**Kick-off: two-groove V-belt pulley**

Builders of fans, pumps and compressors buy belt drives from us, and their shaft sizes differ from job to job. They want one stock pulley that fits them all through an interchangeable QD SK bushing, and that runs two A or two B belts. Plan for 2,000 a year.

**Duty**
- 15 kW motor, 1,750 rpm, continuous, with B belts. The belts pull on the shaft with up to 1,500 N.
- Dusty, dry plant rooms, behind a fixed guard. Stored unwrapped on dry shelves.

**Belts and grooves (combination standard)**
- Belt sections: A 13 x 8 mm, B 17 x 11 mm.
- Grooves of 38 degrees, 15.875 mm wide at the rim, 19.05 mm apart, the outer ones centred 12.7 mm from the edges.
- The drive ratio fixes the B datum diameter at 187.96 mm. The B datum line lies 4.445 mm below the rim.

**Bushing (bought, split)**
- Barrel 71.42 mm across under the flange, 34.9 mm long, tapering 1 in 16 on the diameter. Flange 98.4 mm across.
- The gap under the flange must stay between 3.2 and 6.4 mm.
- Three clearance and three tapped 5/16-18 UNC holes in the pulley, on an 84.15 mm circle: three pairs 120 degrees apart, 45 degrees within a pair.
- Screws are tightened to 20 N m, dry. Flange and lock washer together are 14.7 mm thick.
- One set of three screws, put in from either side, must draw the bushing tight and also jack it off again.

**Limits for the pulley alone**
- Width over everything: 50 mm.
- Mass: 5.5 kg, so that one fitter can hold it on the shaft.
- Groove run-out to the bore: 0.3 mm radial, 0.25 mm axial.

We are a foundry with a machine shop. Our lathe chucks grip only from outside, and holes are made on a drill press.

**Design reasoning**

**What the drive asks of the pulley**

At 1,750 rpm, 15 kW is 15,000 / 183.3 = 82 N m. At the B datum radius of 94 mm that is a belt pull difference of 870 N, and the shaft sees up to 1,500 N.

The bushing loads the pulley far harder. A dry 5/16 in screw at 20 N m pulls about 20 / (0.2 x 0.00794) = 12.6 kN, so three pull 38 kN. The taper face is about π x 70 x 31.75 = 7,000 mm². With friction of 0.12 and a half-taper of 1 in 32, the pressure is 38,000 / (7,000 x 0.151) = 36 N/mm². That pressure tries to burst the hub, and it sizes the hub. The belts hardly matter there.

**One casting, not a machined disc**

A blank sawn from 200 mm bar would weigh over 10 kg and lose more than half of that as chips. A pressed sheet pulley would need press tools and still need a thick hub welded in. A single sand casting puts the metal where it is needed, and 2,000 a year pays for a pattern plate.

The material is Class 30 grey iron, with a tensile strength of 207 N/mm². It casts and turns easily, and its flanks stand up to dusty belts better than aluminium's would.

**Grooves that suit two belt sections**

The outside diameter follows from the datum: 187.96 + 2 x 4.445 = 196.85 mm. Two edge distances and one pitch make the rim 44.45 mm wide.

The brief gives no depth, but no belt may touch the floor, because a belt that bottoms loses its wedge. The A belt sits deeper. Its 13 mm top rests about 4.2 mm down, so its underside is at 12.2 mm. A depth of 15.875 mm leaves 3.7 mm below it and 4.9 mm of floor width, enough for a narrow grooving blade. The 38 degree wedge multiplies the grip by 1 / sin 19° = 3.1 over a flat rim.

The inside of the rim is about 150 mm across, which leaves at least 8 mm of iron under the groove floors. At a rim speed of 18 m/s the hoop stress is about 7,200 x 18² = 2.3 N/mm². The groove edges are broken by 0.4 mm to spare the belts.

**A hub to take the wedge**

The barrel is 34.9 mm long and the smallest gap is 3.2 mm. A hub 31.75 mm long therefore keeps the barrel's end from standing out at the front, under the screw washers.

The bore is 71.05 mm at the rear and 69.06 mm at the front. The bushing then stops 6 mm off the hub when hand tight, and the screws should draw it in to about 4.5 mm. An error of 0.05 mm in the bore moves the gap by 0.8 mm, so the taper is gauged on every batch.

The screw circle lies close to the bore, so the hub must carry its load mostly outside the holes. A 100 mm hub would just cover the flange. At the front it would leave 50 - 34.5 - 9.5 = 6 mm of section through a hole, and 36 x 34.5 / 6 = 207 N/mm², the whole strength of the iron. At 116 mm the section is 14 mm and the mean stress about 89 N/mm². The peaks at the hole edges are higher, and they govern.

**Six holes beside a thin wall**

The plain holes are 8.73 mm over the rear part, where the bore is widest. That leaves a wall of 2.2 mm to the taper, except at the broken edges of the rear mouth. A 9.5 mm hole all the way through would leave 1.8 mm.

From the front, all six holes are relieved to 9.5 mm, 18 mm deep. In the tapped holes this leaves 12.6 mm of full thread at the flange side, or 1.6 diameters, and spares tapping the full 31.75 mm. Each hole has a 9.2 mm countersink at the rear, which leads the screw into the tapped ones in reverse mounting.

The screws are 5/16-18 x 2 in grade 5 tap bolts, threaded to the head. An ordinary 2 in cap screw has about 22 mm of thread and 28.6 mm of plain shank. In reverse mounting, flange, washer and gap take up at most 21.1 mm, so the shank would jam in the hub's thread before the taper was tight.

**Joining hub to rim within the mass limit**

Filling the ring between hub and rim would add about 1.5 kg and break the mass limit. A solid web 12.7 mm thick joins them instead. Its shear at the hub is 82,000 / 58.7 / (2π x 58.7 x 12.7) = 0.3 N/mm², so casting decides its thickness, not load. Spokes lose: the web spans only 15.5 mm, and windows in it would save a few hundred grams at most for a more awkward pattern.

The hub sits 2.5 mm behind the front of the rim and 10.2 mm inside the rear. A centred hub would push the bushing's flange 3.9 mm further out at the back.

**Casting and turning with outside chucks**

The mould parts at the web, so both recesses have 3 degrees of draft away from it and 3 mm fillets at its corners. They stay as cast. The bore is cored. The rim is cast solid, since cast-in grooves would need a ring core and would still have to be turned.

Grooves and taper must run true to each other, so they are cut in one chucking. The jaws hold the front of the rough rim, 8 mm deep. With 6 mm of extra stock there, they cover only about 2 mm of the finished width. The tools can stay 2 mm clear and still finish the front groove, whose broken edge ends 4.4 mm from the face. The taper's large end faces the tool. A second chucking in soft jaws finishes the front.

The holes are drilled in a jig that locates on the taper. The pulley is balanced statically and drilled only where needed. A dry phosphate of about 5 µm follows. Even if all of it built up inwards, it would shift the flange gap by only 0.01 / 0.0625 = 0.16 mm. Paint would be too thick for the taper, and oil there would raise the wedge pressure.

**Bought parts and fitting on site**

The bushing, three screws with lock washers, key, set screw and two matched belts are bought.

1. Clean shaft, bushing and bore, and leave them dry.
2. Set the bushing in the hub and start the screws.
3. Fit the key, slide the set onto the shaft and line up the two pulleys.
4. Tighten the screws in turn to 20 N m, check the gap, then tighten the set screw.
5. Fit and tension the belts, then fit the guard.

To release it, the screws go into the unused tapped holes and push the two parts apart.

**Check against the brief**

- Torque and belt pull: met by calculation for the pulley; the belts' own power rating is to be checked in their maker's tables. The taper holds about 36 x 7,000 x 0.12 x 0.035 = 1,060 N m against 82 N m. The belt pull puts about 1,500 / (2 x 58.7 x 12.7) = 1 N/mm² on the web.
- Speed: met. The rim runs at 18 m/s; static balance serves to 25 m/s.
- Belts, grooves and datum diameter: met as drawn.
- Width: met, 44.45 mm against 50 mm. The fitted bushing's flange stands out behind the rim.
- Mass: met. About 674 cm³ at 7.0 to 7.2 g/cm³ gives 4.7 to 4.85 kg against 5.5 kg.
- Flange gap: 6 mm hand tight is within limits as drawn, but the 0.4 mm to the upper limit is only 0.025 mm on the bore. A bore tolerance that allows for this and the coating must be set before release. The drawn gap, estimated at 3.5 to 5.6 mm, is to be tested.
- One set of screws for all three jobs: met only with the fully threaded screws. With part-threaded ones, reverse mounting needs a 1.5 in length.
- Run-out: to be tested with a dial indicator.
- Shelf storage: to be tested. Dry phosphate gives only light rust protection.
- Full screw torque: not shown; to be reworked, then tested. This is the weak spot. Elastic peaks at the hole edges are estimated at 190 to 295 N/mm², which can exceed the iron's 207. The hub relies on grey iron's low sensitivity to notches, which no sum here proves sufficient. The casting must change to a stronger iron, such as ductile 65-45-12, which yields at about 310 N/mm². Growing the hub outwards within the mass limit would lower the peaks by only about a fifth, which is not enough. Oiled threads or a higher torque could crack it.

design.py (build123d, millimetres) builds the pieces and their assembly, and ends with product, the parts list, where each made piece names the folder of its shop programs. Its other words: order: each copy with the way it comes from, and how far; show: about six seconds of the product at work; spins: how it spins; part_of: the larger machine; yearly: how many are made in a year; spec: the ratings, loads, sizes and flows of such a product.

FILE: design.py
"""Two-groove A/B V-belt sheave for a QD SK bushing: one grey iron casting."""
from math import radians, tan

from build123d import *

INCH = 25.4

# Rim, with classical A/B combination grooves (ARPM IP-20)
OUTSIDE_D = 7.75 * INCH
FACE_WIDTH = 1.75 * INCH
GROOVES = 2
GROOVE_PITCH = 0.75 * INCH
GROOVE_WIDTH = 0.625 * INCH
GROOVE_DEPTH = 0.625 * INCH
GROOVE_ANGLE = 38
RIM_INSIDE_D = 150
RIM_INSIDE_CHAMFER = 3
RIM_CHAMFER = 0.8
EDGE_BREAK = 0.4

# Web and hub; the recesses between hub and rim stay as cast
WEB = 0.5 * INCH  # centred in the rim
WEB_FILLET = 3
DRAFT = 3
HUB_D = 116
HUB_LENGTH = 1.25 * INCH  # the SK seat
HUB_SETBACK = 2.5  # behind the rim's front face
HUB_CHAMFER = 1.5  # as cast

# QD hub SK: the bushing, sold apart, enters from the rear. Its screws are grade 5 tap bolts, 5/16-18 x 2 in,
# threaded to the head, at 20 N m dry: they serve both mountings and jacking off. Part-threaded cap screws
# in their place must be 1.5 in long for reverse mounting, and 2 in for the rest
BARREL_D = 71.42  # the bushing, under its flange
TAPER = 1 / 16  # on the diameter
STAND_OFF = 6  # flange to hub, hand tight; the screws draw it in to about 4.5
BORE_BREAK = 0.2  # at the small end
SCREW_CIRCLE = 84.15
SCREWS = 3
TAPPED_ANGLE = 45  # from each plain hole to its tapped neighbour
CLEARANCE_D = 11 / 32 * INCH  # spares the wall at the taper's large end
THREAD_D = 5 / 16 * INCH  # 5/16-18 UNC
THREAD_PITCH = INCH / 18
RELIEF_D = 3 / 8 * INCH  # all six holes, from the front
RELIEF_DEPTH = 18  # leaves 1.6 diameters of thread
DRILL_POINT = 118
COUNTERSINK_D = 9.2  # leads into each hole from the rear

POSE_ANGLE = 88

# Places along the axis, from the middle of the rim; the front is +Z
RIM_FACE = FACE_WIDTH / 2
HUB_FRONT = RIM_FACE - HUB_SETBACK
HUB_REAR = HUB_FRONT - HUB_LENGTH

# Sizes that follow from the above
BORE_LARGE_D = BARREL_D - STAND_OFF * TAPER
BORE_SMALL_D = BORE_LARGE_D - HUB_LENGTH * TAPER
HUB_ROOT_R = HUB_D / 2 + (HUB_FRONT - WEB / 2) * tan(radians(DRAFT))
RIM_ROOT_R = RIM_INSIDE_D / 2 - (RIM_FACE - WEB / 2) * tan(radians(DRAFT))


def recess(hub_z, rim_z):
    """Corners (r, z) of one drafted recess: from the hub's face, across the web, up to the rim's face."""
    web_z = WEB / 2 if rim_z > 0 else -WEB / 2
    lean = tan(radians(DRAFT))
    return [(HUB_ROOT_R - abs(hub_z - web_z) * lean, hub_z), (HUB_ROOT_R, web_z),
            (RIM_ROOT_R, web_z), (RIM_ROOT_R + abs(rim_z - web_z) * lean, rim_z)]


def circles(part, z):
    """The round edges at height z, smallest first."""
    return part.edges().filter_by(GeomType.CIRCLE).filter_by_position(Axis.Z, z - 0.01, z + 0.01).sort_by(SortBy.RADIUS)


def make_sheave():
    with BuildPart() as sheave:
        # Hub with its taper bore, web and rim
        with BuildSketch(Plane.XZ):
            Polygon((BORE_LARGE_D / 2, HUB_REAR), *recess(HUB_REAR, -RIM_FACE),
                    (OUTSIDE_D / 2, -RIM_FACE), (OUTSIDE_D / 2, RIM_FACE),
                    *reversed(recess(HUB_FRONT, RIM_FACE)), (BORE_SMALL_D / 2, HUB_FRONT), align=None)
        revolve(axis=Axis.Z)
        chamfer(circles(sheave, HUB_FRONT).first, BORE_BREAK)
        chamfer(circles(sheave, HUB_REAR).first, EDGE_BREAK)
        chamfer([circles(sheave, z).last for z in (HUB_FRONT, HUB_REAR)], HUB_CHAMFER)
        for side in (1, -1):
            fillet(circles(sheave, side * WEB / 2), WEB_FILLET)
            chamfer(circles(sheave, side * RIM_FACE).first, RIM_INSIDE_CHAMFER)
            chamfer(circles(sheave, side * RIM_FACE).last, RIM_CHAMFER)

        # V-grooves, their top edges broken
        with BuildSketch(Plane.XZ):
            with Locations(((OUTSIDE_D - GROOVE_DEPTH) / 2, 0)), GridLocations(0, GROOVE_PITCH, 1, GROOVES):
                Trapezoid(GROOVE_WIDTH, GROOVE_DEPTH, 90 - GROOVE_ANGLE / 2, rotation=90)
        revolve(axis=Axis.Z, mode=Mode.SUBTRACT)
        chamfer(sheave.edges(Select.LAST).filter_by(GeomType.CIRCLE).group_by(SortBy.RADIUS)[-1], EDGE_BREAK)

        # Plain holes for standard mounting, tapped ones for reverse mounting and jacking off
        for d, start in ((CLEARANCE_D, 0), (THREAD_D, TAPPED_ANGLE)):
            with Locations((0, 0, HUB_FRONT - RELIEF_DEPTH)), PolarLocations(SCREW_CIRCLE / 2, SCREWS, start):
                CounterSinkHole(d / 2, RELIEF_D / 2, counter_sink_angle=DRILL_POINT)
            chamfer(circles(sheave, HUB_REAR)[:SCREWS], (COUNTERSINK_D - d) / 2)
    return sheave.part


if __name__ == "__main__":
    assembly = Compound(children=[
        Location((0, RIM_FACE, OUTSIDE_D / 2), (90, 0, POSE_ANGLE)) * make_sheave(),  # Sheave-1
    ])

product = {
    "name": "Two-groove A/B V-belt sheave, 7.75 in, for a QD SK bushing",
    "yearly": 2000,
    "part_of": "V-belt drive of a fan, pump or compressor",
    "pieces": {"Sheave": {"folder": "sheave", "material": "cast iron", "finish": "#5f6250 phosphate"}},
    "spins": {"axis": [0, 1, 0], "at": [0, RIM_FACE, OUTSIDE_D / 2]},
    "order": [{"put": ["Sheave-1"]}],
    "show": [{"move": {"spin": 720}, "seconds": 6, "steady": True}],
    "spec": {
        "size": [OUTSIDE_D, FACE_WIDTH, OUTSIDE_D],
        "grams": 4700,
        "mates": [["Sheave-1", "QD hub SK"], ["Sheave-1", "5/16-18"], ["Sheave-1", "V pulley A/B"]],
        "loads": [
            {"on": "Sheave-1", "newtons": 1500, "way": [0, 0, -1]},  # pull of two B belts
            {"joint": "spin", "newton_metres": 82},  # 15 kW at 1750 rpm
            {"in": "Sheave-1", "bar": 360},  # the bushing's pressure on the taper, at full screw torque
        ],
    },
}
